Subject: Folding delivery quadcopter, 200 a year

We supply delivery equipment to firms that build their own boxes, winches and release gear for it. We need a battery-electric folding quadcopter as the common carrier, sold without a payload. We expect to take 200 a year at a middling price.

It must carry 10 kg for 27 minutes, with a total thrust of at least 1.5 times the take-off weight for gusts. Our landing stations are laid out for 1,450 mm between opposite motors, and our chargers serve 14-cell lithium packs, 51.8 V nominal.

Our customers' payloads are up to 350 mm in length, width and height. They hang from four M5 screws on a 40 mm square, and plug into a 5-pole M12 A-coded socket for pack voltage, up to 4 A, and CAN. The craft lands with the payload on, so please allow for 2 g on one side of the landing gear.

Two people lift it from a van, so keep it under 33 kg with batteries and no payload. Folded, it must stand in a bay 1.1 m wide, deep and high. Folding, unfolding and changing batteries happen at the roadside, without tools.

It works in rain and dust, to IP54. It flies beside steel buildings, where a compass can't be trusted for heading. It must warn of obstacles ahead and behind, and the pilot needs to see both ahead and straight down.

The maker is a light-metal and plastics shop. It has no carbon-fibre laminating, and it moulds no plastic wall thicker than 4.5 mm. Assembly is by hand.

# The design

**Lifting 39 kg for 27 minutes**

I start with mass, because everything else follows from it. My budget is 25.6 kg with batteries: 13 kg of craft and two packs of 6.3 kg. Without carbon laminate the structure is mostly aluminium, and the pieces add up to nearer 29.5 kg by estimate. I therefore size the craft for 39.5 kg at take-off, or 97 N a rotor.

With 1,450 mm across the diagonal, neighbouring rotors stand 1,025 mm apart. An 864 mm propeller leaves 161 mm between discs. Its ideal hover power is 97^1.5 / √(2 × 1.225 × 0.586) = 0.80 kW, or 3.2 kW for four. At an assumed 60% overall efficiency the packs give 5.3 kW. Two 30 Ah packs hold 51.8 × 60 = 3.1 kWh, and 80% of that lasts about 28 minutes. A 762 mm propeller needs 13% more power and falls to 25 minutes. A single pack saves 6.3 kg but gives only about 18.

Each propeller should lift 95 N at 2,750 rpm, 2% under the hover load, and 165 N at 3,650. Taking 70% for the propeller alone, it needs 3.9 N m in hover and 6.6 N m at full thrust. A direct-drive outrunner with a 92 by 16 mm stator is rated at 4.5 N m and 7.5 peak, so I need no reducer. Full thrust draws an estimated 66 A an arm when the packs are nearly empty, within an 80 A speed controller. We buy the stator and magnet ring and turn the base, bell and shaft. Two 6902 bearings carry the rotor.

**Which way the arms fold**

The arms can fold sideways, up or down. At the hinge, 430 mm from the centre, full thrust makes 165 N × 0.295 m = 49 N m. A sideways fold puts that moment across an upright pin, where wear in the bushes tilts the rotor. With an upward fold the latch, 56 mm from the pivot, has to hold 870 N. So I put the pivot under the tube and fold the arms down. Thrust then presses the end faces together, and the latch need hold only the weight of an arm: 2.1 kg at no more than 0.295 m, under 110 N, or 220 N in a 2 g landing. A lever shuts 2 degrees past dead centre, and an eccentric pin sets it to clamp the faces with about 300 N. A sprung catch keeps it down.

The price is height. The pivot is 719 mm above the floor, and a folded arm's light ends 360 mm above it. The payload needs tall legs anyway.

The arm is a 38 by 1.5 mm 6061 tube. Where it leaves the hinge sleeve it sees 38 N m, or 25 MPa. Two power leads and a signal lead run through it. Folding lengthens the signal lead's path by about 27 × π/2 = 42 mm, and two coils inside the tube store 50.

Inboard, a hollow root changes from a 62 by 45 mm block to the round tube. I have it investment cast in A356, as milling that long curved hollow from solid is impractical. Four roots sit between two plates. One rotor's 165 N acts 574 mm from the root's pins, so each plate takes 95 N m / 48 mm = 2.0 kN. Two 4 mm spring pins through root and plates take this in shear, and the screws only clamp. The lower plate is 4 mm 5052, because its tabs are bent and the legs hang from it. At 3 mm it would reach an estimated 140 MPa in a full roll command, and come just under its 193 MPa yield with one rotor at full thrust on the ground. Even if the stress falls only in proportion to the thickness, 4 mm brings these to 105 and 145 MPa, for 0.2 kg more. As they are estimates, motors must still not be tested that way. The upper is flat 2 mm 6061.

**What hangs below**

Packs on top would need their own frame through the canopy, above the avionics, and a taller mast for the satellite antenna. I hang them instead in a bent-sheet cage on the two cross tubes that tie the legs, 440 mm above the floor. The payload's face is then at 410 mm, which leaves 60 mm under a 350 mm box. Four rubber isolators carry the payload plate, with large washers beneath in case the rubber fails.

The struts lean 19.5 degrees to a track of 776 mm. A 2 g landing on one skid puts 39.5 × 19.62 / 2 = 387 N on each of two struts. At the cross tube the lever is 148 mm: 57 N m, or 173 MPa in a 22 by 1 mm tube. If the cross tubes gave no help, the strut would see 272 MPa at its socket. 6061 yields at about 240, so the struts are 7075.

Tees and tube clamps are moulded in glass-filled nylon. One clamp half serves the cage, braces and radars, 36 times a craft, so its mould makes 7,200 a year. The canopy and belly are large and number only 200 each, so they are vacuum formed in ASA. Sheet parts are laser-cut, and low-volume blocks are milled.

**Holding a blade by its root**

A blade of about 92 g, centred 192 mm from the shaft, pulls 0.092 × 382² × 0.192 = 2.6 kN at full speed. The root is 10 mm thick, and solid nylon of that thickness is beyond the 4.5 mm moulding limit, to which the aerofoil keeps. I mould it round a 4 mm aluminium tang, which leaves 3 mm over each face. The tang's edges are notched like a fir tree, so the nylon hangs on teeth and the tang brings the pull to the bush. Its first neck is 14 by 4 mm and sees 46 MPa under the whole pull, against a yield of 240, but fatigue at its notches must still be worked out. The blades pivot on 8 mm shoulder screws and fold along the arms. Disc springs give enough friction to hold them where they are put: 0.35 N m against 0.14 from a blade's weight.

**Power, leads and senses**

Each pack feeds a heavy-copper board between the plates through 10 mm² leads, and four plugs feed the arms. Hover takes about 100 A, so one pack behind its 150 A fuse can carry it alone. Full thrust is another matter: it may take 265 A for seconds when the packs are nearly empty. Each pack reports its current, and the flight controller is set to hold back the thrust of all four rotors before either pack passes 140 A. Two packs that share evenly give 133 A each, but 140 A at the 60% efficiency assumed for hover. Until the draw is measured, full thrust within the limit isn't shown; 1.5 times the weight needs only 116 A each. One nearly empty pack hovers at 5,300 / 42 = 126 A, and the limit leaves it (140 / 126)^(2/3) = 1.07 times the weight, so the craft must then land. Fused outlets serve the avionics and the M12 payload socket in the belly.

The flight controller stands on four damper balls of 0.8 N/mm each. With its tray it weighs about 0.13 kg and rings at 25 Hz, below the rotors' 46 to 61 Hz. Heading comes from two satellite antennas 472 mm apart on opposite roots, not from the compass. One radar looks forward and one back, and a tilting camera hangs under the nose.

**Building and servicing it**

The legs, skids and cross tubes go together first, then the cage and payload mount. The lower plate with its roots, board and belly is set on the leg sockets and screwed from above before the upper plate closes it. Avionics, hinges, tubes and pods follow, then the canopy, the mast head and the balanced propellers. A pod comes off its tube by its clamp once the light, foot and key screw are off, though its leads still run back through the arm to the board. Packs slide out at the rear after two thumb screws, the plugs and the strap buckles.

**Check against the brief**

- Payload 10 kg: the mount is laid out for it; its isolators are to be tested at 2 g, 50 N each.
- 27 minutes: about 28 calculated for the rotors alone. Avionics and a payload drawing its full 4 A add 0.24 kW, which leaves 26.9: narrowly missed. The packs must hold more or the craft weigh less; then to be tested.
- Thrust: 4 × 165 / (39.5 × 9.81) = 1.7 times the weight, against 1.5; to be confirmed on a thrust stand, once the blades are stiffer.
- Motor spacing of 1,450 mm and 14-cell packs: met, at 2 × 725 mm and 51.8 V.
- Mass: 29.5 kg estimated against 33, though 3.9 over my own budget; to be weighed.
- Van bay: met, under 1 m square with the blades laid along the arms, and 971 mm high, against 1.1 m.
- 350 mm payload, M5 pattern and M12 socket: met, with 60 mm free under the box, a 40 mm square, and 5 poles for 60 V and 4 A.
- 2 g on one skid: the struts hold by calculation, at worst 272 MPa against about 500 for 7075-T6; the tees, sockets and lower plate need a drop test.
- Work without tools: met, for folding and for packs, by levers, thumb screws, buckles and plugs.
- Obstacles ahead and behind: a radar faces each way, its range to be tested. Nothing watches the sides.
- Camera view: met ahead, and straight down while the craft is level. The camera's axis is clear, but a 350 mm box starts 52 mm behind it and ends 609 mm below it. The box therefore hides what lies more than 5 degrees behind the vertical, which is much of the rear half of the picture. If a tail wind tilts the craft further than that, the pilot must turn its nose into the wind to see straight down. This stays open: the buyer must be asked, or the camera moved forward.
- Heading beside steel: to be tested.
- IP54: to be tested. Foam, rubber collars and pierced grommets seal the body, the controllers are potted and the motors drain. The packs, radars and camera hang outside and must be bought to IP54.
- Price: not costed; quotes are needed before release. The shop's processes suit 200 a year.

Besides the flight time and the view down, two weak spots remain. On one pack the current limit leaves little thrust for gusts; more needs packs, fuses and plugs rated above 150 A. And the blades miss a safe margin against flutter: by estimate the nylon is near its limit at top speed. The blade must be made stiffer in twist, until its limit lies well above 3,650 rpm. Which sections or which material will do that has still to be worked out, with what they add to the pull on the tang. A spin test must then prove the blade, and should also watch the step where root meets aerofoil.

The model that follows doesn't have the stiffer blade yet. It must be made before release.

design.py (build123d, millimetres) builds the pieces and their assembly, and ends with product, the parts list, where each made piece names the folder of its shop programs. Its other words: bodies: what moves as one, the first standing still; joins: how the copies of a body hold; joints: a tree, each at 0 in the pose drawn; stops: copies that meet at the end of a range; springs: their two ends; cables: drawn only; order: each copy with the way it comes from, and how far; show: about six seconds of the product at work; carries: the load of its use; yearly: how many are made in a year; spec: the ratings, loads, sizes and flows of such a product; drives: what moves each axis; tools: tool points with their payload; balances: it walks, flies, swims or balances; tolerances: datums, sizes and fits that matter, by piece. Part 1 of 4:

FILE: design.py
"""Folding quadcopter for payload delivery, 1450 mm between opposite motors. The nose points to -x."""
import functools
import math
from bisect import bisect
from itertools import accumulate

from build123d import *


# ---------------------------------------------------------------- layout
ARM_Z = 748  # the arms' axes above the floor; heights in the body, arms and pods count from here
ARM_ANGLES = (45, 135, 225, 315)
ARM_NAMES = ("rear right", "front right", "front left", "rear left")
HANDS = (-1, 1, -1, 1)  # 1 turns anticlockwise, seen from above; neighbours are of opposite hand so that it can fly
HINGE_R, ROTOR_R = 430, 725
ARM_D, ARM_WALL = 38, 1.5
PLATE = 2  # all sheet but the hub plates and the lower plate
BEND_R = 2
KEEL_T, KEEL_BEND_R = 4, 5  # the lower plate, from which legs, packs and payload hang
PITCH = {3: 0.5, 4: 0.7, 5: 0.8, 6: 1, 8: 1}  # M8 is the fine thread of the antenna studs
CLEAR = {3: 3.4, 4: 4.5, 5: 5.5, 6: 6.6}
CLINCH = {3: (4.2, 6.3, 1.5), 4: (5.4, 7.9, 2), 5: (6.4, 8.7, 2)}  # self-clinching nuts: hole, body, height

# ---------------------------------------------------------------- canopy and belly shell
SKIN, SKIRT_Z, SHELL_DRAFT, SHOULDER_R = 1.8, -33, 3, 5
NOSE, SIDE = 196, 163
PLAN = [(NOSE, 88, 14), (103, 181, 14), (76, 174, 30), (52, SIDE, 40)]  # a quarter of the skirt: x, y, radius
# x, crown, fall at FALL_Y from the middle, y and step of the ridge, y and step of the crease
CROWN = [(-205, 50, 26, 30, 0, 80, 0), (-185, 79, 36, 34, 0, 88, 0), (-165, 99, 43, 39, 3, 95, 1), (-135, 116, 49, 45, 5, 104, 3),
         (-90, 126, 50, 50, 6, 113, 4), (-40, 125, 48, 52, 6, 119, 4), (10, 119, 45, 53, 6, 122, 4), (60, 107, 41, 52, 6, 123, 4),
         (110, 88, 35, 50, 3, 123, 3), (155, 63, 23, 48, 0, 123, 0), (205, 32, 6, 46, 0, 123, 0)]
FALL_Y, CROWN_ROUND, RIDGE_W, CREASE_W = 160, 25, 9, 8
WALLS = [(0, NOSE), (90, SIDE), (180, NOSE), (270, SIDE)]  # direction and reach of the four fluted walls
FLUTE_DEPTH, FLUTE_ROWS = 3, [(-30, 12, -1), (-24, 13, 1), (120, 32, 1)]  # z, width, share of the depth
CANOPY_SCREW_Z, SHELL_HOLE = -13, 3.8  # the holes leave the shells room to grow in the sun
NOTCH_W, NOTCH_TOP = 68, 26.8
NOTCH_R, NOTCH_CUTTER, NOTCH_SWEEP = 210, 63, 11  # a disc cutter's path through each diagonal wall
BELLY_TOP, BELLY_GAP, BELLY_INSET = -27, 8, 3
BELLY_SCREWS = [(x, y) for x in (-168, 168) for y in (-16, 16)] + [(22, -136), (22, 136)]
GROMMET_HOLE, GROMMET_SKIN, PACK_GROMMET_Y, NOSE_GROMMET = 25, 0.8, 98, -135
GROMMETS = [(0, PACK_GROMMET_Y), (0, -PACK_GROMMET_Y), (NOSE_GROMMET, 0)]
PACK_PIERCINGS, NOSE_PIERCINGS = [(-4, 0, 6.5), (4, 0, 6.5), (0, 6, 3)], [(0, -4, 2), (0, 3, 3)]  # x, y and diameter of the leads through their skins
OUTLET_AT, OUTLET_D = (-138, 36), 16  # the payload's socket, M12 A-coded (IEC 61076-2-101), ahead of the cage
RIM_TAPE, FOAM_T, FOAM_SQUEEZE = (4, 1.5), 8, 1  # the tape round the belly's rim; the sheet for gaiters and bungs, and what a gaiter gives a side
WHIP_HOLE, WHIP_X, WHIP_Y, WHIP_RISE, WHIP_L = 6.3, -25, 100, 8, 162
SOCKET_NOTCH_W, SOCKET_NOTCH_Y = 54, 122

# ---------------------------------------------------------------- centre frame
ROOT_W, ROOT_H = 62, 45
DECK_Z, KEEL_Z = ROOT_H / 2 + PLATE, -ROOT_H / 2 - KEEL_T  # outer faces of the two plates
BELLY_Z = KEEL_Z - BELLY_GAP - SKIN
UPPER_PLAN = [(180, 55, 10), (157, 111, 8), (111, 157, 8), (45, 149, 20)]
LOWER_PLAN = [(181, 55, 10), (157, 111, 8), (106, 162, 8), (48, 156, 8), (26, 148, 20)]
TAB_W, TAB_TOP = 12, -6
POST_D, POST_THREAD, POSTS = 8, 8, [(x, y) for x in (-168, 168) for y in (-42, 42)] + [(0, -139), (0, 139)]
END_WINDOW = [(84, -22, 6), (120, -58, 6), (151, -58, 8), (151, 58, 8), (120, 58, 6), (84, 22, 6)]
SIDE_WINDOW = [(-18, 72, 6), (18, 72, 6), (34, 88, 6), (34, 108, 16), (-34, 108, 16), (-34, 88, 6)]
KEEL_OPENING, DECK_OPENING, SLOT_AT, SLOT_L, SLOT_W = 70, 40, 66, 50, 18
CABLE_HOLE, PLUG_WINDOW_AT, PLUG_WINDOW = 12, 78, 36  # a window over each arm's plug
TERMINAL_WINDOW = (36, 20)  # and one over each pack's terminals

# ---------------------------------------------------------------- arm root and collar
ROOT_IN, ROOT_BLOCK, ROOT_SHOULDER = 110, 190, 366
# distance from the centre, width, height, fullness (2 is an ellipse)
ROOT_ROWS = [(186, 61, 44, 6), (206, 61, 44, 6), (226, 61, 44, 6), (246, 61, 44, 6), (266, 60.5, 44, 5.5), (286, 56, 43, 4.2),
             (306, 48, 41, 3), (326, 41.5, 39.5, 2.3), (346, 39.2, 39, 2), (ROOT_SHOULDER, 39, 39, 2)]
ROOT_HOLLOW = [(106, 58.4, 41.4, 6), (256, 57.2, 40.3, 6), (271, 56.2, 40.1, 5.2), (286, 52.3, 39.3, 4.2), (306, 44.3, 37.4, 3),
               (326, 37.8, 35.9, 2.3), (346, 35.6, 35.3, 2), (366, 34.6, 34.6, 2), (430, 34, 34, 2)]
ROOT_SCREWS = [(r, y) for r in (122, 180) for y in (-23, 23)]
ROOT_PINS, ROOT_PIN = [(151, y) for _, y in ROOT_SCREWS[:2]], (4, 50)  # through both plates: they clock the root and take full thrust, 2 kN a plate, in shear
BUNG_R, BUNG_OVERSIZE, ARM_LEAD_D, SIGNAL_LEAD_D, SIGNAL_Z = 398, 1.06, 4.5, 4, -2
ROOT_RIB_W, ROOT_RIB_H, RIB_ANTENNA = 6, 6, (9, 4.3)
HELIX_R, HELIX_D, HELIX_H = 236, 27, 60
COLLAR_IN, COLLAR_FLANGE, COLLAR_OUT, COLLAR_LIP = 191, 201.5, 206, 3
COLLAR_STRETCH, COLLAR_SQUEEZE = 0.4, 0.7  # a side: on the root, and in the canopy's notch

# ---------------------------------------------------------------- folding joint; x counts from its face
SLEEVE_D, SLEEVE_L, SLEEVE_BORE, SLEEVE_FLOOR, CABLE_BORE, CABLE_BREAK = 42, 64, ARM_D + 0.1, 4, 30, 0.8
KNUCKLE_Z, KNUCKLE_R, HINGE_W, FORK_GAP, TONGUE_W = -29, 7.5, 24, 14, 11.8
LUG_W, CORNER_R, CATCH_R, BLEND_R, KNUCKLE_FLAT = 13.8, 3.1, 2.1, 1.5, 2.4
PINCH_L, PINCH_LOW, PINCH_Z, PINCH_XS, PINCH_SINK, PINCH_HEAD = 28, -28.2, -23.7, (43, 57), 3.2, 6
SLIT_W, SLIT_END, SLIT_SAW, SLIT_TOP = 1.5, 40, 50, -17
RIVET_X, RIVET_HOLE, RIVET_GRIP = 44, 3.3, 3.9  # the rivet that clocks the tube in its sleeve and keeps it there
PIN_D, PIN_PLAY, PIN_HEAD, PIN_GROOVE, CLIP_T, BUSH_D = 6, 0.04, (9, 1.5), 5, 0.7, 8
FOLD, LEVER_LIFT = 90, 105  # past upright, the lever stays open by its weight
LEVER_AT, LEVER_NOSE_R, LEVER_NOSE, LEVER_THROAT, LEVER_TOP, LEVER_END = (0, 29.5), 7.5, -6.5, (-5, 35), 40, 83
LEVER_ROOF, LEVER_STEP, TAIL_ROOF = 37.5, 12, 34
LATCH_PIN_AT, LATCH_PIN_D, DOWEL_PRESS = (22, 27), 5, 0.025
JOURNAL_D, JOURNAL_PLAY, ECCENTRIC, DRIVER_SLOT = 7, 0.03, 0.3, (1, 1.2)  # the latch pin is turned until the lever shuts with 25 N, which clamps the faces with 300 N
JOURNAL_AT = (LATCH_PIN_AT[0], LATCH_PIN_AT[1] - ECCENTRIC)
HOOK_W, HOOK_R, HOOK_PAST, HOOK_GRIP = 8, 2.6, 2, 0.035  # the slot, its corners, the degrees that it shuts past dead centre, and its grip on the pin
KEEPER_END, KEEPER_Z, KEEPER_T = 72, 23.4, 3.1  # the finger that the catch hooks
CATCH_AT, CATCH_W, CATCH_PIN_D, CATCH_EYE, CATCH_BOSS, CATCH_TAB, CATCH_PLAY = (70, 30.4), 13.6, 3, 3.1, 3.3, -1.8, 0.5
CATCH_ROOM = Vector(LEVER_END, TAIL_ROOF) - Vector(CATCH_AT)  # the end of the lever's roof, which stops the catch's tab
CATCH_LIFT = round(math.degrees(math.atan2(CATCH_ROOM.Y, CATCH_ROOM.X) - math.asin(CATCH_TAB / CATCH_ROOM.length)), 1)
SPRING_X, SPRING_D, SPRING_WIRE, SPRING_COILS, SPRING_FREE = 8.5, 6.3, 0.7, 6, 15.4  # 9 N as fitted: the tab starts at 3.3 N and lets go at 5.5 N
SPRING_SEAT, SPRING_POCKET = (7, 1.5), (7.5, 3.9)  # diameter and depth, in the lever and in the catch
SPRING_Z = CATCH_AT[1] + CATCH_TAB - SPRING_POCKET[1]
SPRING_L = TAIL_ROOF + SPRING_SEAT[1] - SPRING_Z
ROOT_OUT = HINGE_R - SLEEVE_FLOOR
RIB_TOP, KEEL_BOTTOM = LEVER_AT[1] + PIN_D + 0.5, KNUCKLE_Z - KNUCKLE_R - 0.5

# ---------------------------------------------------------------- pod; x counts from the rotor's axis
POD_IN, POD_END, POD_OUT, POD_W, POD_LOW, POD_TOP, POD_R = -56, 36, 46, 58, 14, 38, 5
SADDLE_IN, SADDLE_R, POD_BOSS_R, SPLIT, TUBE_END, POD_KEY_X = -46, 22, 4.5, 0.5, 14, -12
POD_FLUTES, POD_FLUTE_R, POD_FLUTE_DEPTH = (-47, -38, -13.5, -4.5, 4.5, 13.5), 3.2, 6.5
BAY_IN, BAY_OUT, BAY_W, BAY_FLOOR, NECK_W, BAY_WINDOW, ESC_H = -46, 33, 37, 22.5, 22, (24, 18, 22), 12.5
ESC_STEP, ESC_NECK_H, CAPACITOR = -22, 4, (-81, 12.5, 22)  # where the slab ends; x, diameter and height of the capacitors
PHASE_X, PHASE_YS, PHASE_H, PHASE_LUG = -69, (-7.5, 0, 7.5), 6.5, (3.2, 6, 0.8, 4.5, 12)  # the phase terminals; a lug's hole, palm, thickness, barrel and reach
SHELF_IN, SHELF_T, COVER_W, COVER_H, COVER_WALL, COVER_EAR = -92, 3, 40, 30, 2, (-74, 24.5)
POD_SCREWS = [(x, y) for x in (-35, -12, 11) for y in (-23.5, 23.5)]
MOTOR_SCREWS = [(x, y) for x in (-24, 24) for y in (-24, 24)]
PILOT_D, PILOT_H, PILOT_SEAT, POD_THREAD = 44, 2, (44.06, 2.3), 8
POD_FLANGE, KEEL_W, KEEL_LOW, LUG_LOW, LUG_L = -10, 26, -25, -31.5, 12
FOOT_X, FOOT_L, FOOT_W = -2, 62, 44
FOOT_SCREWS = [(FOOT_X + x, y) for x in (-24, 24) for y in (-9, 9)]
CAP_D, CAP_L, CAP_SPIGOT, CAP_LUG, CAP_LUG_T = 46, 18, 4, 27, 3
LIGHT_BOARD_D, LIGHT_BOARD_T, LIGHT_LEAD_X = 33.6, 1.6, -9
TUBE_IN = HINGE_R + SLEEVE_FLOOR
TUBE_L = ROTOR_R + TUBE_END - TUBE_IN

# ---------------------------------------------------------------- motor
MOTOR_D, BASE_D, BASE_TOP, POST_OD = 100, 96, 44, 40
STATOR_D, STATOR_Z, STATOR_H, SLOTS, COIL_H = 92, 52, 16, 36, 4
RING_Z, RING_TOP, RING_ID, MAGNET_ID, POLES = 45, 74, 97, 93, 42
BEARING_ID, BEARING_SPLIT, BEARING_OD, BEARING_W, BEARING_ZS = 15, 19.2, 28, 7, (45, 61)  # 6902
BEARING_PRESS, BEARING_SLIDE, JOURNAL_SLIDE = 0.02, 0.02, 0.01  # the lower seat is N7 and stays tight when hot; the upper ring slides on its wave washer
SPACER_ID, SPACER_D, SPACER_L, SHAFT_SHORT = 15.1, 18, BEARING_ZS[1] - BEARING_ZS[0] - BEARING_W, 0.3  # the retainer clamps both inner rings and the spacer between them
BELL_RIM, BELL_TOP, BELL_SPIGOT, VANES = 79, 82, 3, 8
SHAFT_SEAT_D, SHAFT_FLANGE_D, SHAFT_FLANGE_T, WAVE_H, PRESS, RETAINER_T = 19, 22, 3, 1.4, 0.03, 1.6
BELL_PRESS = 0.07  # the shaft's seat, h7 in the bell's H7: it stays tight when hot, under the propeller's tilting moment
VENT_D, VENT_R = 20, 34
VENTS = [(VENT_R, 0), (0, VENT_R), (-VENT_R, 0), (0, -VENT_R)]

# ---------------------------------------------------------------- propeller
HUB_PILOT, HUB_BORE = SHAFT_FLANGE_T + 0.3, 20
HUB_D, HUB_W, HUB_STEP, HUB_SEAT, HUB_BLOCK, HUB_PCD, HUB_PLATE = 42, 28, 86, 95.5, 39, 31, 3
BLADE_PIVOT, BLADE_ROOT_R, BLADE_ROOT_T = 36, 15, 10
BLADE_WALL = 4.5  # the thickest that moulds without a sink; the aerofoil is filled out to it
TANG_T, TANG_COVER, TANG_END, TANG_PIN = 4, 2, 39, (15, 3, 5)
# the tang's fir tree: first pair of notches, their pitch and width, the metal left between each pair, the teeth's corners
FIR_FROM, FIR_PITCH, FIR_NOTCH, FIR_NECKS, FIR_CORNER = 12, 7, 4, (14, 10, 7, 4), 0.8
SHOULDER_D, SHOULDER_L, PIVOT_D, BLADE_BUSH, BLADE_WASHER, SHIM = 8, 20, 8.05, (10, 8), (8.2, 18, 1), (8, 14, 0.5)
# two disc springs, 1.8 high when free, nip each root with 140 N: 0.35 N m of friction against 0.14 N m of the blade's weight
DISC, DISC_GAP, DISC_SINK = (8.2, 16, 0.4), 1.2, 0.1
BLADE_Z = HUB_SEAT + BLADE_WASHER[2] + BLADE_ROOT_T / 2
HUB_TOP = HUB_SEAT + 2 * BLADE_WASHER[2] + BLADE_ROOT_T + SHIM[2] + DISC_GAP
SHOULDER_Z = HUB_TOP + HUB_PLATE - SHOULDER_L
HUB_SCREWS = [(x * HUB_PCD / 8**0.5, y * HUB_PCD / 8**0.5) for x in (-1, 1) for y in (-1, 1)]
# distance from the pivot, chord, leading edge's y and z, pitch angle, thickness of the section's formula;
BLADE_ROWS = [(8, 24, 12, 0, 0, 6), (27, 31, 15, 1, 6, 7), (46, 46, 17, 2.5, 14, 7.6), (66, 61, 18, 4, 17.5, 7.6), (86, 62, 18, 4.5, 17, 7.4),
              (116, 60, 18, 4.5, 15.5, 7), (156, 56, 17.5, 4.5, 13, 6.4), (206, 50, 17, 4.5, 10.5, 5.7), (256, 44, 16, 4.5, 8.7, 4.8),
              (306, 38, 14.5, 4.5, 7.4, 3.9), (346, 33, 13, 4.5, 6.6, 3.1), (371, 30, 12, 4.5, 6.2, 2.6), (386, 28, 11.5, 4.5, 6, 2.2), (396, 22, 7, 4, 6, 1.8)]
BLADE_TAIL, TONGUE_END = 0.8, (36, 3, 7)  # trailing edge; x, y and radius of the root's tongue
BLADE_CAMBER, CAMBER_FROM = 0.06, 86  # 95 N at 2750 rpm to hover with the load, 165 N at 3650 rpm
BLADE_FOLD = (-96, 100.3)  # back and forward, until the root meets the hub

# ---------------------------------------------------------------- landing gear; s counts up a strut from the skid's axis
LEG_D, LEG_WALL, LEAN, TRACK, STRUT_X = 22, 1, 19.5, 776, 67
FOAM_D, FOAM_BORE, FOAM_L, SKID_L, PLUG_HEAD = 46, 21, 185, 556, 3
SKID_Z = FOAM_D / 2
SIN, COS = math.sin(math.radians(LEAN)), math.cos(math.radians(LEAN))
SOCKET_S = (ARM_Z + KEEL_Z - SKID_Z) / COS
SOCKET_Y = TRACK / 2 - SOCKET_S * SIN
SOCKET_W, SOCKET_T, SOCKET_BLOCK, SOCKET_L, SOCKET_FLOOR, SOCKET_BOLT = 42, 28, 20, 44, 10, 38
SOCKET_BORE, SOCKET_WAY, SOCKET_BOLT_D, SOCKET_THREAD = LEG_D + 0.05, 16, 4.1, 9.5
SOCKET_SCREWS = [(x, y) for x in (-15, 15) for y in (-7, 7)]
LEG_BUNG, RADAR_LEAD_D = (9, 5), 2.5  # how deep the bung lies in the socket's way, and its thickness
CROSS_Z = 440
CROSS_S = (CROSS_Z - SKID_Z) / COS
CROSS_Y = TRACK / 2 - CROSS_S * SIN
TEE_D, TEE_PASSAGE, TEE_SEAT, TEE_DRAFT, TEE_HOLE = 27, 19, 14.5, 3, 3.2
SKID_TEE = (32, 90, 12.5, 42, 30)  # run, angle of the branch, its floor, its mouth, its bolt
CROSS_TEE = (48, 90 - LEAN, 17, 46, 35)
CROSS_TEE_BACK = (CROSS_TEE[0], 90 + LEAN, *CROSS_TEE[2:])
STRUT_L = SOCKET_S - SOCKET_FLOOR - SKID_TEE[2]
CROSS_L = 2 * (CROSS_Y - CROSS_TEE[2])
CLAMP_L, CLAMP_W, CLAMP_H, CLAMP_PITCH = 38, 9, 15, 30
BRACE_S, BRACE_L, BRACE_H, BRACE_WINDOW, BRACE_BAR, BRACE_ROWS = 278, 190, 90, (144, 52), 16, 76
RADAR_S, RADAR_X, RADAR_TILT, RADAR_W, RADAR_H, RADAR_T, RADAR_PITCH = 388, 43, 10, 48, 66, 14, 44
RADAR_CLAMPS, RADAR_HOLE = (-18, 18), 7

# ---------------------------------------------------------------- cage, packs and payload mount; heights count from the cage's underside
CAGE_Z = CROSS_Z + CLAMP_H
CAGE_W, CAGE_H, CAGE_FRONT, CAGE_REAR, CAGE_TAIL = 280, 195, -111, 113, 135
CAGE_WINDOW = (136, 90, 95)  # length, height, middle
CAGE_CLAMP_YS = (-100, 0, 100)
FRONT_H, FRONT_FLANGE, FRONT_SLOTS, FRONT_SLOT, FRONT_SCREW_X, FRONT_SCREW_ZS = 213, 18, (-95, 0, 95), (38, 126, 103), -103, (25, 95, 170)
GATE_Z, GATE_H, GATE_FLANGE, GATE_SCREW_X = 95, 46, 32, 124
GATE_LIP, GATE_LIP_L = 14, 256
BUFFER_Y, BUFFER_D, FRONT_BUFFER, REAR_BUFFER = 48, 18, (10, 5), (20, 8)  # length and thread; a pack squeezes each by 2
PACK_FRONT, PACK_REAR, PACK_W, PACK_H, PACK_Y, PACK_RUNNER, PACK_PLUG_Z = -105, 119, 130, 210, 70, 7, 188
PACK_SOCKET = (20, 28, 14)
PACK_EDGE, RUNNER_PITCH, PACK_PLUG = 4, 86, (22, 34, 26)
STRAP_X, STRAP_W, STRAP_T, STRAP_FOOT, STRAP_SLOT = 94.5, 15, 1.5, 50, 8  # two straps round each pack and through the floor
PAYLOAD_PLATE, PAYLOAD_MOUNTS, PAYLOAD_PITCH = (88, 100), [(x, y) for x in (-32, 32) for y in (-38, 38)], 40
STANDOFF = (8, 35, 6)  # flats, length and stud: they bring the payload's face 7 below all bolts and tubes
ISOLATOR_D, ISOLATOR_NECK, ISOLATOR_RISE, ISOLATOR_H, SAFETY_WASHER = 16, 10, 8, 16, (4.3, 12, 1)

# ---------------------------------------------------------------- electronics
BOARD_HALF, BOARD_CORNER, BOARD_T, BOARD_GAP = 60, 28, 2, 6
BOARD_SCREWS = [(x, y) for x in (-26, 26) for y in (-50, 50)]
BOARD_Z = -ROOT_H / 2 + BOARD_GAP
BOARD_DIAGONAL = (BOARD_HALF + BOARD_CORNER) / 2**0.5
# AMASS plugs: width, height, length, pitch of the pins, how far these lie behind the mouth, and their holes
XT30, XT90, XT30_Y = (10, 5.2, 16, 5, 14.1, 1.9), (21, 10, 28, 10.9, 24.6, 3.8), 10
PLUG_OUT, PLUG_IN = 14, 7
TERMINAL_X, TERMINAL_Y, TERMINAL, PACK_LUG = 10, 52, (13, 10), (6.4, 11, 1.5, 6.5, 22)  # the packs' terminals: side and height; a lug as for the phases
TERMINALS = [(pole * TERMINAL_X, side * TERMINAL_Y) for side in (-1, 1) for pole in (-1, 1)]  # plus lies toward the nose
TERMINAL_PINS, TERMINAL_PIN = [(i * 2.54, j * 2.54) for i in range(-2, 3) for j in range(-2, 3)], (1.45, 1.55, 3.5)  # their holes, diameter and length
TRAY, TRAY_MOUNTS = (76, 96), [(x, y) for x in (-28, 28) for y in (-36, 36)]
DAMPER_D, DAMPER_NECK, DAMPER_RISE = 12, 7, 10  # 0.8 N/mm each: the tray rings at 25 Hz, under the rotors' 46 to 61 Hz
TRAY_Z = DECK_Z + DAMPER_RISE
CONTROLLER, POWER_MODULE, BUS_HUB, RADIO, RECEIVER = (72, 48, 22), (34, 53, 14), (62, 44, 14), (70, 55, 16), (30, 50, 14)
POWER_X, RECEIVER_X, BUS_HUB_Y, RADIO_Y = -130, 158, 110, -106
MAST_X, MAST_FLANGE, MAST_PCD, MAST_D, MAST_SHOULDER, MAST_NECK, MAST_H = 113, 44, 36, 22, 50, 16, 90
BOOT_D, BOOT_FLARE, BOOT_H, BOOT_STRETCH, MAST_HOLE = 21.6, 19, 30, 1, 20.6  # the canopy squeezes the boot's wall by a quarter
ROD_D, ROD_WALL, ROD_SEAT, MAST_SCREW_Z, CUP_Z, CUP_H, CUP_D, CUP_SEAT = 10, 1.5, 20, 85, 196, 19, 44, 9
MAST_WAY, ROD_KEY = 9, 2  # the way passes the lead's in-line plug; a cone-point screw in the rod's key hole clamps and clocks the compass
LEAD_SLEEVE = (2.5, ROD_D - 2 * ROD_WALL + 0.3, 8)  # grips the antenna's lead in the cup
ROD_Z = DECK_Z + MAST_H - ROD_SEAT
ROD_L = CUP_Z + CUP_SEAT - ROD_Z
MAST_SCREWS = [(MAST_PCD / 2 * math.cos(math.radians(a)), MAST_PCD / 2 * math.sin(math.radians(a))) for a in (60, 180, 300)]
GIMBAL_X, GIMBAL_DROP, GIMBAL_REACH, NOSE_WHIP, NOSE_WHIP_L = -216, 41, 11, (-205, -38), 140
GIMBAL_SCREWS = [(-8, -13), (-8, 13)]

LOW, HIGH = (Align.CENTER, Align.CENTER, Align.MIN), (Align.CENTER, Align.CENTER, Align.MAX)
UP, DOWN, AFT, FORE, RIGHT, LEFT = (0, 0, 1), (0, 0, -1), (1, 0, 0), (-1, 0, 0), (0, 1, 0), (0, -1, 0)


# ================================================================ sketching aids
def outline(corners):
    """A closed sketch through corners (x, y) or (x, y, radius)."""
    with BuildSketch() as sketch:
        turn = sum(a[0] * b[1] - a[1] * b[0] for a, b in zip(corners, [*corners[1:], corners[0]]))
        Polygon(*[c[:2] for c in corners[:: 1 if turn > 0 else -1]], align=None)
        for x, y, *radius in corners:
            if radius:
                fillet(sketch.vertices().sort_by_distance((x, y, 0))[0], radius[0])
    return sketch.sketch


def quartered(quarter):
    """The corners of an outline that is symmetric about both axes."""
    half = quarter + [(-x, y, r) for x, y, r in quarter[::-1]]
    return half + [(x, -y, r) for x, y, r in half[::-1]]


def pad(x0, x1, width, radius):
    """A rounded rectangle from x0 to x1."""
    return outline([(x0, -width / 2, radius), (x1, -width / 2, radius), (x1, width / 2, radius), (x0, width / 2, radius)])


def seat(at, way):
    """A place whose z points that way."""
    return Location(Plane(origin=at, z_dir=way))


def bore(at, way, d, depth):
    """Cuts a flat-bottomed hole from the part that is being built."""
    with Locations(seat(at, way)):
        Cylinder(d / 2, depth, align=LOW, mode=Mode.SUBTRACT)


def tapped(at, way, size, depth):
    """Cuts a blind thread and the tap drill's run-out below it."""
    bore(at, way, size, depth)
    bore(at, way, size - PITCH[size], depth + 2 * PITCH[size])


def holes(spots, d):
    """Cuts round holes from the sketch that is being built."""
    with Locations(*spots):
        Circle(d / 2, mode=Mode.SUBTRACT)


def channel(width, height):
    """The section of a sheet that is bent to a U, open toward +y."""
    half, outer = width / 2, BEND_R + PLATE
    return outline([(-half, height), (-half, 0, outer), (half, 0, outer), (half, height), (half - PLATE, height),
                    (half - PLATE, PLATE, BEND_R), (PLATE - half, PLATE, BEND_R), (PLATE - half, height)])


def oval(x, width, height, fullness):
    """A section across x between an ellipse and a rectangle."""
    turns = [k * math.pi / 400 for k in range(801)]
    swell = lambda v: math.copysign(abs(v) ** (2 / fullness), v) if abs(v) > 1e-9 else 0
    fine = [Vector(x, width / 2 * swell(math.cos(t)), height / 2 * swell(math.sin(t))) for t in turns]
    run = [0, *accumulate((b - a).length for a, b in zip(fine, fine[1:]))]
    spots = [(bisect(run, s := run[-1] * (k + 0.5) / 28) - 1, s) for k in range(28)]
    points = [fine[i] + (fine[i + 1] - fine[i]) * ((s - run[i]) / (run[i + 1] - run[i])) for i, s in spots]
    return Wire([Edge.make_spline(points, periodic=True, parameters=list(range(29)))])


# ================================================================ shells
def wall_at(reach, z):
    """How far a wall of the canopy stands from the centre at that height."""
    return reach - (z - SKIRT_Z) * math.tan(math.radians(SHELL_DRAFT))


def skirt(inset):
    with BuildSketch() as sketch:
        add(outline(quartered(PLAN)))
        if inset:
            offset(amount=-inset)
    return sketch.sketch


def crown_height(row, y):
    """The roof across the body: a raised spine, a flank and a creased shoulder on each side."""
    _, crown, fall, ridge, ridge_step, crease, crease_step = row
    ease = lambda t: (t := min(max(t, 0), 1)) * t * (3 - 2 * t)
    slope = lambda v: (math.hypot(v, CROWN_ROUND) - CROWN_ROUND) ** 1.2
    return crown - fall * slope(y) / slope(FALL_Y) - ridge_step * ease((abs(y) - ridge) / RIDGE_W) - crease_step * ease((abs(y) - crease) / CREASE_W)


def crown_section(i, inset):
    """The section at a row of the roof, set in square to the roof's face."""
    row, before, after = CROWN[i], CROWN[max(i - 1, 0)], CROWN[min(i + 1, len(CROWN) - 1)]
    stations = lambda a, b: [a / 2, *(a + d for d in (-9, -3, 0, 3, 6, 9, 12, 19)), (a + b) / 2 + 5, *(b + d for d in (-9, -3, 0, 4, 8, 11, 18)), 165, 200]
    both, points = lambda half: [-y for y in half[::-1]] + [0] + half, []
    for y in both(stations(row[3], row[5])):
        along = (crown_height(after, y) - crown_height(before, y)) / (after[0] - before[0])
        sideways = (crown_height(row, y + 2) - crown_height(row, y - 2)) / 4
        drop = inset * math.hypot(1, along, sideways) / (1 + sideways**2)
        points.append((row[0], y + drop * sideways, crown_height(row, y) - drop))
    roof = Edge.make_spline(points, parameters=both(stations(52, 119)))
    a, b = roof @ 0, roof @ 1
    return Wire([roof, *Wire.make_polygon([b, (b.X, b.Y, 2 * SKIRT_Z), (a.X, a.Y, 2 * SKIRT_Z), a], close=False).edges()])


@functools.cache
def canopy_body(inset):
    """The canopy as a solid, to its outer face or to one that lies further in."""
    with BuildPart() as body:
        extrude(Pos(0, 0, SKIRT_Z) * skirt(inset), amount=170, taper=SHELL_DRAFT)
        add(Solid.make_loft([crown_section(i, inset) for i in range(len(CROWN))]), mode=Mode.INTERSECT)
        fillet(body.faces().filter_by(GeomType.BSPLINE).sort_by(SortBy.AREA)[-1].edges(), SHOULDER_R - inset)
        for turn, reach in WALLS:  # a tapered flute in the middle of each wall
            for z, width, share in FLUTE_ROWS:
                floor, half = wall_at(reach, z) - inset - share * FLUTE_DEPTH, width / 2 + 0.45 * inset
                with BuildSketch(Plane.XY.offset(z - 0.4 * inset).rotated((0, 0, turn))):
                    Polygon((floor, -half), (floor + 8, -half - 10), (floor + 8, half + 10), (floor, half), align=None)
            loft(ruled=True, mode=Mode.SUBTRACT)
    return body.part


def canopy_screw(turn, reach):
    """Where a screw bears in a flute, square to its floor."""
    return Rot(0, 0, turn) * Pos(wall_at(reach, CANOPY_SCREW_Z) - FLUTE_DEPTH, 0, CANOPY_SCREW_Z) * Rot(0, 90 - SHELL_DRAFT, 0)


def make_canopy():
    with BuildPart() as canopy:
        add(canopy_body(0))
        add(canopy_body(SKIN), mode=Mode.SUBTRACT)
        with BuildSketch(Plane.XY.offset(NOTCH_TOP)), PolarLocations(NOTCH_R, 4, ARM_ANGLES[0]):
            SlotCenterToCenter(NOTCH_SWEEP, NOTCH_CUTTER, rotation=90)
        extrude(amount=SKIRT_Z - NOTCH_TOP, mode=Mode.SUBTRACT)
        bore((MAST_X, 0, DECK_Z), UP, MAST_HOLE, 100)
        with Locations(*[canopy_screw(*wall) for wall in WALLS]):
            Cylinder(SHELL_HOLE / 2, 8, mode=Mode.SUBTRACT)
    return canopy.part


def belly_body(inset):
    with BuildPart() as body:
        extrude(Pos(0, 0, BELLY_TOP) * skirt(BELLY_INSET + inset), amount=BELLY_Z + inset - BELLY_TOP, taper=SHELL_DRAFT)
        fillet(body.faces().sort_by(Axis.Z)[0].edges(), SHOULDER_R - inset)
    return body.part


def make_belly_shell():
    with BuildPart() as belly:
        add(belly_body(0))
        add(belly_body(SKIN), mode=Mode.SUBTRACT)
        with BuildSketch(Plane.XY.offset(BELLY_Z)):
            with GridLocations(2 * STRUT_X, 2 * SOCKET_NOTCH_Y + 80, 2, 2):
                RectangleRounded(SOCKET_NOTCH_W, 80, 5)
            for spots, d in ((BELLY_SCREWS, SHELL_HOLE), (GROMMETS, GROMMET_HOLE), ([(WHIP_X, -WHIP_Y), (WHIP_X, WHIP_Y)], WHIP_HOLE), ([OUTLET_AT], OUTLET_D + 0.2)):
                with Locations(*spots):
                    Circle(d / 2)
        extrude(amount=20, mode=Mode.SUBTRACT)
    return belly.part


def make_rim_seal():
    """Tape round the belly's rim, which the canopy's skirt squeezes."""
    width, thick = RIM_TAPE
    with BuildPart() as tape:
        for inset, mode in ((BELLY_INSET - thick, Mode.ADD), (BELLY_INSET, Mode.SUBTRACT)):
            extrude(Pos(0, 0, BELLY_TOP) * skirt(inset), amount=-width - 0.5, taper=SHELL_DRAFT, mode=mode)
        split(bisect_by=Plane.XY.offset(BELLY_TOP - 0.5), keep=Keep.BOTTOM)
    return tape.part


GAITER_Z = BELLY_Z - 0.5 + FOAM_T / 2


def make_leg_gaiter():
    """Fills a notch of the belly round a leg socket, out to the tape."""
    with BuildPart() as gaiter:
        with BuildSketch(Plane.XY.offset(-FOAM_T / 2)):
            with Locations((STRUT_X, SOCKET_NOTCH_Y + 40)):
                RectangleRounded(SOCKET_NOTCH_W + 2 * FOAM_SQUEEZE, 80 + 2 * FOAM_SQUEEZE, 5)
            add(skirt(BELLY_INSET), mode=Mode.INTERSECT)
            with Locations((STRUT_X, SOCKET_Y + (KEEL_Z - GAITER_Z) * SIN / COS)):
                RectangleRounded(SOCKET_W - FOAM_SQUEEZE, SOCKET_T / COS - FOAM_SQUEEZE, 5, mode=Mode.SUBTRACT)
        extrude(amount=FOAM_T)
    return gaiter.part


def bung(bore_d, thick, leads):
    """Foam that shuts a cable way; leads: x, y and diameter."""
    with BuildPart() as piece:
        with BuildSketch():
            Circle(round(BUNG_OVERSIZE * bore_d) / 2)
            for x, y, d in leads:
                holes([(x, y)], d)
        extrude(amount=thick)
    return piece.part


def make_root_bung():
    return bung(ROOT_HOLLOW[-1][1], FOAM_T, [(side * XT90[3] / 2, ARM_LEAD_Z, ARM_LEAD_D) for side in (-1, 1)] + [(0, SIGNAL_Z, SIGNAL_LEAD_D)])


def make_leg_bung():
    return bung(SOCKET_WAY, LEG_BUNG[1], [(0, 0, RADAR_LEAD_D)])


# ================================================================ centre frame
def on_roots(points):
    """Where those points of each root lie on the plates."""
    return [tuple(Vector(r, y).rotate(Axis.Z, angle))[:2] for angle in ARM_ANGLES for r, y in points]


SOCKET_SPOTS = [(x, y) for y in (-SOCKET_Y, SOCKET_Y) for x in (-STRUT_X, STRUT_X)]
SOCKET_SCREW_SPOTS = [(x + u, y + v) for x, y in SOCKET_SPOTS for u, v in SOCKET_SCREWS]


def tab_face(reach, z):
    """The outer face of a tab of the lower plate, which lies behind a flute of the canopy."""
    return wall_at(reach, z) - FLUTE_DEPTH - SKIN


def make_lower_plate():
    with BuildPart() as plate:
        with BuildSketch(Plane.XY.offset(KEEL_Z)):
            add(outline(quartered(LOWER_PLAN)))
            with PolarLocations(0, 2):
                add(outline(END_WINDOW), mode=Mode.SUBTRACT)
                add(outline(SIDE_WINDOW), mode=Mode.SUBTRACT)
            RectangleRounded(KEEL_OPENING, KEEL_OPENING, 15, mode=Mode.SUBTRACT)
            holes(on_roots(ROOT_SCREWS) + POSTS + SOCKET_SCREW_SPOTS, CLEAR[4])
            holes(on_roots(ROOT_PINS), ROOT_PIN[0])
            holes(SOCKET_SPOTS, SOCKET_WAY + 2)
            holes(BELLY_SCREWS + BOARD_SCREWS, CLINCH[3][0])
        extrude(amount=KEEL_T)
        for turn, reach in WALLS:  # tabs for the canopy's screws, leaning as its walls do
            heel, top, inner = tab_face(reach, KEEL_Z), tab_face(reach, TAB_TOP), KEEL_Z + KEEL_T
            tab = outline([(heel - 14, KEEL_Z), (heel, KEEL_Z, KEEL_BEND_R + KEEL_T), (top, TAB_TOP), (top - KEEL_T, TAB_TOP - 0.15),
                           (tab_face(reach, inner) - KEEL_T, inner, KEEL_BEND_R), (heel - 14, inner)])
            extrude(Rot(0, 0, turn) * (Plane.XZ * tab), amount=TAB_W / 2, both=True)
            with Locations(canopy_screw(turn, reach)):
                Cylinder(CLINCH[3][0] / 2, 6, align=HIGH, mode=Mode.SUBTRACT)
    return plate.part


def make_upper_plate():
    with BuildPart() as plate:
        with BuildSketch():
            add(outline(quartered(UPPER_PLAN)))
            RectangleRounded(DECK_OPENING, DECK_OPENING, 10, mode=Mode.SUBTRACT)
            with PolarLocations(SLOT_AT, 4):
                SlotOverall(SLOT_L, SLOT_W, rotation=90, mode=Mode.SUBTRACT)
            with Locations((0, -TERMINAL_Y - 2), (0, TERMINAL_Y + 2)):
                RectangleRounded(*TERMINAL_WINDOW, 6, mode=Mode.SUBTRACT)
            holes(on_roots(ROOT_SCREWS) + POSTS, CLEAR[4])
            holes(on_roots(ROOT_PINS), ROOT_PIN[0])
            holes([(MAST_X, 0)], CABLE_HOLE)
            with PolarLocations(PLUG_WINDOW_AT, 4, ARM_ANGLES[0]):
                Circle(PLUG_WINDOW / 2, mode=Mode.SUBTRACT)
            holes(TRAY_MOUNTS, DAMPER_NECK)
            holes([(MAST_X + x, y) for x, y in MAST_SCREWS], CLINCH[3][0])
        extrude(amount=PLATE)
    return plate.part


def make_spacer_post():
    with BuildPart() as post:
        Cylinder(POST_D / 2, ROOT_H, align=LOW)
        chamfer(post.edges().filter_by(GeomType.CIRCLE), 0.4)
        tapped((0, 0, 0), UP, 4, POST_THREAD)
        tapped((0, 0, ROOT_H), DOWN, 4, POST_THREAD)
    return post.part


@functools.cache
def root_skin():
    with BuildPart() as skin:
        add(Solid.make_loft([oval(*row) for row in ROOT_ROWS]))
        with BuildSketch(Plane.YZ.offset(ROOT_IN)):
            RectangleRounded(ROOT_W, ROOT_H, 7)
        extrude(amount=ROOT_BLOCK - ROOT_IN)
        with BuildSketch(Plane.YZ.offset(ROOT_SHOULDER)):
            Circle(ARM_D / 2)
        extrude(amount=ROOT_OUT - ROOT_SHOULDER)
    return skin.part


@functools.cache
def root_room():
    """The hollow, which the core leaves toward the centre; ribs for the screws and the antenna's stud run out into its taper."""
    y, z, roof = ROOT_SCREWS[1][1] - ROOT_RIB_W / 2, ROOT_H / 2 - ROOT_RIB_H, ROOT_H / 2
    corner = [(y - 4, roof), (y, z, 2), (ROOT_W / 2, z)]
    top = [(RIB_ANTENNA[0] / 2, roof - RIB_ANTENNA[1], 2), (RIB_ANTENNA[0] / 2 + 4, roof)] + corner
    half = top + [(u, -v, *r) for u, v, *r in corner[::-1]]
    with BuildPart() as room:
        add(Solid.make_loft([oval(*row) for row in ROOT_HOLLOW], ruled=True))
        extrude(Plane.YZ * outline(half + [(-u, *rest) for u, *rest in half[::-1]]), amount=HINGE_R + 1, dir=AFT, mode=Mode.INTERSECT)
    return room.part


def make_arm_root():
    with BuildPart() as root:
        add(root_skin())
        add(root_room(), mode=Mode.SUBTRACT)
        for r, y in ROOT_SCREWS:
            bore((r, y, -ROOT_H / 2), UP, 4, ROOT_H)
        for r, y in ROOT_PINS:
            bore((r, y, -ROOT_H / 2), UP, ROOT_PIN[0], ROOT_H)
        bore((HELIX_R, 0, 0), UP, 8, ROOT_H)
        bore((HINGE_R - RIVET_X, 0, 0), RIGHT, RIVET_HOLE, ARM_D)
    return root.part


def collar_skin():
    with BuildPart() as skin:
        for x0, x1, grow, radius in ((COLLAR_IN, COLLAR_FLANGE, COLLAR_SQUEEZE, 1), (COLLAR_FLANGE, COLLAR_OUT, COLLAR_LIP, 5)):
            with BuildSketch(Plane.XY.offset(x0 - COLLAR_FLANGE)):
                RectangleRounded(NOTCH_W + 2 * grow, 2 * (NOTCH_TOP + grow), radius)
            extrude(amount=x1 - x0)
        chamfer(skin.faces().sort_by(Axis.Z)[-1].edges(), 1.5)
    return skin.part


def make_root_collar():
    _, width, height, fullness = ROOT_ROWS[0]
    opening = Face(oval(0, width - 2 * COLLAR_STRETCH, height - 2 * COLLAR_STRETCH, fullness))
    with BuildPart() as collar:
        add(collar_skin())
        extrude(Plane.YZ.to_local_coords(opening), amount=20, both=True, mode=Mode.SUBTRACT)
    return collar.part


# ================================================================ folding joint
def hinge_section():
    """The extruded profile of both halves: a sleeve with a rib above and a keel below."""
    with BuildSketch() as profile:  # rib and keel are milled back to flats between the lugs, not to the round
        Circle(SLEEVE_D / 2)
        Rectangle(LUG_W, RIB_TOP, align=(Align.CENTER, Align.MIN))
        Rectangle(HINGE_W, -KEEL_BOTTOM, align=(Align.CENTER, Align.MAX))
        fillet([v for v in profile.vertices() if abs(math.hypot(v.X, v.Y) - SLEEVE_D / 2) < 0.01 and abs(v.Y) > 1], BLEND_R)
        Circle(CABLE_BORE / 2, mode=Mode.SUBTRACT)
    return profile.sketch


def hinge_half(way, top):
    """A pinch sleeve that lies toward way, with the knuckle under its face and the corners top above it."""
    r, foot, turn = SLEEVE_D / 2, KNUCKLE_R / 2**0.5, 2 * math.atan(KNUCKLE_FLAT / KNUCKLE_R)
    with BuildPart() as half:
        extrude(Plane.YZ * hinge_section(), amount=SLEEVE_L + 10, both=True)
        with BuildSketch(Plane.XZ):
            under = [(SLEEVE_L, PINCH_LOW, 4), (SLEEVE_L - PINCH_L, PINCH_LOW, 4), (SLEEVE_L - PINCH_L, -r, CORNER_R),
                     (2 * foot - KNUCKLE_Z - r, -r, CORNER_R), (foot, KNUCKLE_Z - foot), (0, KNUCKLE_Z)]
            add(outline([(way * x, *rest) for x, *rest in under + top]))
            with Locations((0, KNUCKLE_Z)):
                Circle(KNUCKLE_R)
                add(outline([(0, 0), (0, KNUCKLE_R), (-way * KNUCKLE_FLAT, KNUCKLE_R), (-way * KNUCKLE_R * math.sin(turn), KNUCKLE_R * math.cos(turn))]))
                if way > 0:  # the heel that ends the fold
                    rise = -KNUCKLE_Z - r
                    add(outline([(0, 0), (-KNUCKLE_R, 0), (-rise, -4), (-rise, -KNUCKLE_R), (0, -KNUCKLE_R)]))
        extrude(amount=SLEEVE_D, both=True, mode=Mode.INTERSECT)
        bore((way * SLEEVE_FLOOR, 0, 0), (way, 0, 0), SLEEVE_BORE, SLEEVE_L + 10)
        for x, into, d, size in ((way * SLEEVE_L, -way, SLEEVE_BORE, 0.5), (0, way, CABLE_BORE, CABLE_BREAK)):
            with Locations(Pos(x, 0, 0) * Rot(0, 90 * into, 0)):
                Cone(d / 2 + size, d / 2, size, align=LOW, mode=Mode.SUBTRACT)
        with BuildSketch(Plane.XZ), Locations((way * (SLIT_END + 20), SLIT_TOP - SLIT_SAW / 2)):
            SlotCenterToCenter(40, SLIT_SAW)
        extrude(amount=SLIT_W / 2, both=True, mode=Mode.SUBTRACT)
        for x in PINCH_XS:
            bore((way * x, HINGE_W / 2, PINCH_Z), LEFT, PINCH_HEAD, PINCH_SINK)
            bore((way * x, 0, PINCH_Z), RIGHT, CLEAR[3], HINGE_W)
            bore((way * x, 0, PINCH_Z), LEFT, 3, HINGE_W)
        bore((way * RIVET_X, 0, 0), RIGHT, RIVET_HOLE, SLEEVE_D)
    return half.part


def make_inner_hinge():
    r, (x, z) = SLEEVE_D / 2, LEVER_AT
    lug = [(0, z - PIN_D), (-PIN_D - x, z - PIN_D, 2.9), (-PIN_D - x, z + PIN_D, PIN_D), (5 - x, z + PIN_D, 4.9), (5 - x, r, CORNER_R)]
    with BuildPart() as hinge:
        add(hinge_half(-1, lug + [(SLEEVE_L, r)]))
        with Locations((0, 0, -r)):
            Box(44, FORK_GAP, 20, align=HIGH, mode=Mode.SUBTRACT)
        for at in ((0, -r, KNUCKLE_Z), (x, -r, z)):
            bore(at, RIGHT, PIN_D, SLEEVE_D)
    return hinge.part


def make_outer_hinge():
    r, (x, z) = SLEEVE_D / 2, JOURNAL_AT
    lug = [(0, r), (x - 8, r, CORNER_R), (x - 8, TAIL_ROOF, 4), (x + 6, TAIL_ROOF, 4), (x + 6, r, CORNER_R)]  # the shut lever's roof lies on it
    top = KEEPER_Z + KEEPER_T
    keeper = [(SLEEVE_L - 7, r, CORNER_R), (SLEEVE_L - 7, top, 1.5), (KEEPER_END, top, 2), (KEEPER_END, KEEPER_Z), (SLEEVE_L, KEEPER_Z)]
    with BuildPart() as hinge:
        add(hinge_half(1, lug + keeper))
        with Locations((0, 0, -r)), GridLocations(0, TONGUE_W + 10, 1, 2):
            Box(44, 10, 20, align=HIGH, mode=Mode.SUBTRACT)
        bore((0, -r, KNUCKLE_Z), RIGHT, BUSH_D, SLEEVE_D)
        bore((x, -r, z), RIGHT, JOURNAL_D, SLEEVE_D)
        bore((x, 0, z), UP, 3, SLEEVE_D)
    return hinge.part

def hook_slot():
    """Its pulling wall stands square to the line from the lever's pin just before the lever is shut, so that the pull then holds it shut."""
    reach = Vector(LATCH_PIN_AT) - Vector(LEVER_AT)
    wall = reach.length * math.cos(math.radians(HOOK_PAST)) + LATCH_PIN_D / 2 - HOOK_GRIP
    slot = outline([(wall - HOOK_W, 4, HOOK_R), (wall, 4, HOOK_R), (wall, -2.2), (wall + 4, -13), (wall - HOOK_W, -13)])
    return Pos(*LEVER_AT) * Rot(0, 0, math.degrees(math.atan2(reach.Y, reach.X)) - HOOK_PAST) * slot


def make_latch_lever():
    (x, z), low = LEVER_AT, LEVER_AT[1] - LEVER_NOSE_R
    with BuildPart() as lever:
        with BuildSketch(Plane.XZ) as side:  # the nose stops the open lever on the inner sleeve
            add(outline([(LEVER_NOSE, LEVER_TOP, 1), (25, LEVER_TOP), (LEVER_END, TAIL_ROOF + 3, 2), (LEVER_END, 30, 2), (76, 25.5, 4), (66, 25.5, 4), (60, z, 5),
                         (35, z, 4.5), (32, low, 2), (x, low), (x, z), LEVER_THROAT]))
            with Locations(LEVER_AT):
                Circle(LEVER_NOSE_R)
            fillet(side.vertices().sort_by_distance((*LEVER_THROAT, 0))[0], 4.1)
            add(hook_slot(), mode=Mode.SUBTRACT)
            holes([LEVER_AT], PIN_D)
            holes([CATCH_AT], CATCH_PIN_D - DOWEL_PRESS)
        extrude(amount=HINGE_W / 2, both=True)
        with Locations((0, 0, TAIL_ROOF)):
            Box(2 * LEVER_END + 10, FORK_GAP, 20, align=HIGH, mode=Mode.SUBTRACT)
        extrude(Pos(0, 0, TAIL_ROOF) * pad(-30, LEVER_STEP, FORK_GAP, 5.5), amount=LEVER_ROOF - TAIL_ROOF, mode=Mode.SUBTRACT)
        bore((CATCH_AT[0] + SPRING_X, 0, TAIL_ROOF), UP, *SPRING_SEAT)
    return lever.part


def make_latch_pin():
    """A journal that turns in the outer hinge's lug, and two eccentric ends for the lever's hooks."""
    with BuildPart() as pin:
        Cylinder((JOURNAL_D - JOURNAL_PLAY) / 2, LUG_W - 0.2)
        with Locations((ECCENTRIC, 0, 0)):
            Cylinder(LATCH_PIN_D / 2, HINGE_W)
        with Locations((ECCENTRIC, 0, HINGE_W / 2)):
            Box(JOURNAL_D, *DRIVER_SLOT, align=HIGH, mode=Mode.SUBTRACT)
    return pin.part


def make_safety_catch():
    """Its toe hooks the keeper straight under the pin, so that a pull on the lever only shuts it tighter."""
    roof, boss, toe = CATCH_ROOM.Y, CATCH_BOSS, KEEPER_Z - CATCH_PLAY - CATCH_AT[1]
    with BuildPart() as catch:
        with BuildSketch(Plane.XZ):
            add(outline([(-boss, roof), (-1.8, roof), (2.6, 2.8, 3), (5.5, CATCH_TAB, CATCH_R), (26, CATCH_TAB, 1), (26, CATCH_TAB - 3, 1), (15.5, CATCH_TAB - 3, CATCH_R),
                         (10, toe - 3.1, 2), (2.6, toe - 3.1), (-0.2, toe - 0.7), (-0.2, toe), (1.6, toe), (1.6, -boss), (-boss, -boss, 3)]))
            with Locations((1.6, (toe - boss) / 2)):
                Circle((-boss - toe) / 2, mode=Mode.SUBTRACT)
            Circle(CATCH_EYE / 2, mode=Mode.SUBTRACT)
        extrude(amount=CATCH_W / 2, both=True)
        bore((SPRING_X, 0, CATCH_TAB - SPRING_POCKET[1]), UP, SPRING_POCKET[0], 10)
    return catch.part


def make_catch_spring():
    with BuildPart() as spring:
        Cylinder(SPRING_D / 2, SPRING_L, align=LOW)
        Cylinder(SPRING_D / 2 - SPRING_WIRE, SPRING_L, align=LOW, mode=Mode.SUBTRACT)
    return spring.part


PIN_END, GROOVE_Z = -HINGE_W - 2.4, -HINGE_W - 0.1
PIN_PROFILE = [(0, PIN_END), ((PIN_D - PIN_PLAY) / 2 - 0.4, PIN_END), ((PIN_D - PIN_PLAY) / 2, PIN_END + 0.4), ((PIN_D - PIN_PLAY) / 2, 0),
               (PIN_HEAD[0] / 2, 0), (PIN_HEAD[0] / 2, PIN_HEAD[1]), (0, PIN_HEAD[1])]


def make_hinge_pin():
    with BuildPart() as pin:
        revolve(Plane.XZ * outline(PIN_PROFILE))
        with BuildSketch(Plane.XY.offset(GROOVE_Z)):  # for a DIN 6799 clip
            Circle(PIN_D)
            Circle(PIN_GROOVE / 2, mode=Mode.SUBTRACT)
        extrude(amount=-CLIP_T - 0.05, mode=Mode.SUBTRACT)
    return pin.part


def tube(d, wall, length, drilled=()):
    """A tube up from z = 0; drilled: height, direction, diameter, and whether the hole passes both walls."""
    with BuildPart() as piece:
        Cylinder(d / 2, length, align=LOW)
        Hole(d / 2 - wall)
        for z, way, hole, both in drilled:
            bore(Vector(0, 0, z) + Vector(way) * d, -Vector(way), hole, 2 * d if both else d)
    return piece.part


ARM_TUBE_HOLES = [(RIVET_X - SLEEVE_FLOOR, RIGHT, RIVET_HOLE, False), (ROTOR_R + POD_KEY_X - TUBE_IN, AFT, 3.1, False)]


def make_arm_tube():
    return tube(ARM_D, ARM_WALL, TUBE_L, ARM_TUBE_HOLES)


# ================================================================ pod
def saddle_plan(end):
    """The face where housing and clamp meet, with a boss for each screw."""
    with BuildSketch() as plan:
        add(outline([(SADDLE_IN, -SADDLE_R, 2), (end, -SADDLE_R), (end, SADDLE_R), (SADDLE_IN, SADDLE_R, 2)]))
        with Locations(*POD_SCREWS):
            Circle(POD_BOSS_R)
        fillet([v for v in plan.vertices() if abs(abs(v.Y) - SADDLE_R) < 0.01 and SADDLE_IN + 3 < v.X < end - 1], POD_FLUTE_R)
    return plan.sketch


def make_pod_housing():
    with BuildPart() as pod:
        with BuildSketch(Plane.XY.offset(POD_LOW)):  # the speed controller's case, finned on both sides
            add(pad(POD_IN, POD_END, POD_W, POD_R))
            with Locations(*[(x, side * POD_W / 2) for x in POD_FLUTES for side in (-1, 1)]):
                SlotOverall(2 * POD_FLUTE_DEPTH, 2 * POD_FLUTE_R, rotation=90, mode=Mode.SUBTRACT)
        extrude(amount=POD_TOP - POD_LOW)
        with BuildSketch(Plane.XY.offset(SPLIT)):
            add(saddle_plan(POD_END))
            holes(MOTOR_SCREWS, 7.6)
        extrude(amount=POD_LOW - SPLIT)
        with BuildSketch(Plane.YZ.offset(POD_END)):  # the nose that carries the light
            Circle(SADDLE_R)
            split(bisect_by=Plane.XZ.offset(-SPLIT), keep=Keep.BOTTOM)
        extrude(amount=POD_OUT - POD_END)
        x, y, half = *COVER_EAR, COVER_W / 2  # the shelf under the capacitors, with two ears
        edge = [(POD_IN + 4, half), (POD_IN + 4, POD_W / 2 - POD_R), (POD_IN, POD_W / 2 - POD_R), (POD_IN, half, 3.2), (x + 5, half, 3.2), (x + 5, y + 4.5, 4),
                (x - 5, y + 4.5, 4), (x - 5, half, 3.2), (SHELF_IN - 1, half, 5)]
        extrude(Pos(0, 0, BAY_FLOOR) * outline(edge + [(u, -v, *r) for u, v, *r in edge[::-1]]), amount=-SHELF_T)
        with BuildSketch(Plane.XY.offset(BAY_FLOOR)):
            add(pad(BAY_IN, BAY_OUT, BAY_W, 6))
            add(pad(POD_IN - 10, 0, NECK_W, 1))
        extrude(amount=POD_TOP, mode=Mode.SUBTRACT)
        with BuildSketch(Plane.XY.offset(BAY_FLOOR)), Locations((BAY_WINDOW[0], 0)):
            RectangleRounded(*BAY_WINDOW[1:], 6)
        extrude(amount=-BAY_FLOOR, mode=Mode.SUBTRACT)
        bore((0, 0, POD_TOP), DOWN, *PILOT_SEAT)
        bore((POD_OUT, 0, 0), FORE, ARM_D, POD_OUT - POD_IN)
        for u, v in MOTOR_SCREWS:
            bore((u, v, POD_TOP), DOWN, CLEAR[4], POD_TOP)
        for u, v in POD_SCREWS:
            tapped((u, v, SPLIT), UP, 3, POD_THREAD)
        for v in (-y, y):
            bore((x, v, BAY_FLOOR), DOWN, 3, SHELF_T)
    return pod.part


def make_pod_clamp():
    with BuildPart() as clamp:
        extrude(Pos(0, 0, -SPLIT) * saddle_plan(POD_OUT), amount=POD_FLANGE + SPLIT)
        with BuildSketch(Plane.YZ.offset(SADDLE_IN)):
            Circle(SADDLE_R)
            Rectangle(KEEL_W, -KEEL_LOW, align=(Align.CENTER, Align.MAX))
            split(bisect_by=Plane.XZ.offset(-POD_FLANGE), keep=Keep.TOP)
        extrude(amount=POD_OUT - SADDLE_IN)
        extrude(Pos(0, 0, KEEL_LOW) * pad(POD_OUT - LUG_L, POD_OUT, 10, 1), amount=LUG_LOW - KEEL_LOW)
        bore((POD_OUT, 0, 0), FORE, ARM_D, POD_OUT - POD_IN)
        for x, y in POD_SCREWS:
            bore((x, y, 0), DOWN, CLEAR[3], -KEEL_LOW)
        for x, y in FOOT_SCREWS + [(POD_KEY_X, 0)]:
            bore((x, y, 0), DOWN, 3, -KEEL_LOW)
        tapped((POD_OUT, 0, -CAP_LUG), FORE, 3, LUG_L - 3)
    return clamp.part


def make_pod_foot():
    with BuildPart() as foot:
        with BuildSketch():
            with Locations((FOOT_X, 0)):
                RectangleRounded(FOOT_L, FOOT_W, 4)
                with GridLocations(16, FOOT_W, 3, 2):
                    SlotOverall(12, 6, rotation=90, mode=Mode.SUBTRACT)
            holes(FOOT_SCREWS + [(POD_KEY_X, 0)], CLEAR[3])
        extrude(amount=-PLATE)
    return foot.part


def cover_body(inset):
    with BuildPart() as body:
        extrude(pad(SHELF_IN + inset, POD_IN - 0.2 - inset, COVER_W - 2 * inset, 7.5 - inset), amount=COVER_H - inset, taper=3)
        fillet(body.faces().sort_by(Axis.Z)[-1].edges(), 6 - inset)
        if not inset:
            with BuildSketch(), Locations((COVER_EAR[0], 0)):
                SlotCenterToCenter(2 * COVER_EAR[1], 8, rotation=90)
            extrude(amount=COVER_WALL)
    return body.part


def make_capacitor_cover():
    with BuildPart() as cover:
        add(cover_body(0))
        add(cover_body(COVER_WALL), mode=Mode.SUBTRACT)
        extrude(pad(POD_IN - 8, POD_IN + 4, NECK_W + 1, 1), amount=14, taper=2, mode=Mode.SUBTRACT)
        for side in (-1, 1):
            bore((COVER_EAR[0], side * COVER_EAR[1], 0), UP, CLEAR[3], COVER_WALL)
    return cover.part


CAP_DOME = [(CAP_D / 2 - 0.1, CAP_LUG_T), (CAP_D / 2 - 2, CAP_LUG_T), (CAP_D / 2 - 3, 9, 5), (13, CAP_L, 2), (8, CAP_L), (7, CAP_L - 1.5), (0, CAP_L - 1.5)]


def cap_skin():
    """The light cap ahead of the pod's end, solid."""
    with BuildPart() as skin:
        revolve(Plane.XZ * outline([(0, 0), (CAP_D / 2, 0)] + CAP_DOME))
        with BuildSketch(), Locations((CAP_LUG - 5, 0)):
            SlotCenterToCenter(10, 11)
        extrude(amount=CAP_LUG_T - 0.3)
        for turn in range(30, 360, 60):
            rib = outline([(15, 2), (CAP_D / 2 - 0.8, 2), (CAP_D / 2 - 2.2, 9.6), (14, CAP_L - 0.3), (12, CAP_L - 2)])
            ends = [Rot(0, 0, turn) * Plane.XZ.offset(side).location * rib for side in (-0.8, 0.8)]
            loft(ends)
    return skin.part


def make_light_cap():
    with BuildPart() as cap:
        add(cap_skin())
        spigot, ledge = ARM_D / 2 - 0.1, LIGHT_BOARD_D / 2 + 0.15
        revolve(Plane.XZ * outline([(ledge, 0), (ledge + 0.1, -CAP_SPIGOT), (spigot - 0.1, -CAP_SPIGOT), (spigot, 0)]))
        revolve(Plane.XZ * outline([(0, 0), (ledge - 0.9, 0), (ledge - 1.2, 10, 4), (11.5, CAP_L - 3.3), (0, CAP_L - 3.3)]), mode=Mode.SUBTRACT)
        bore((CAP_LUG, 0, 0), UP, CLEAR[3], CAP_LUG_T)
    return cap.part


def make_light_board():
    with BuildPart() as board:
        Cylinder(LIGHT_BOARD_D / 2, LIGHT_BOARD_T, align=LOW)
    return board.part
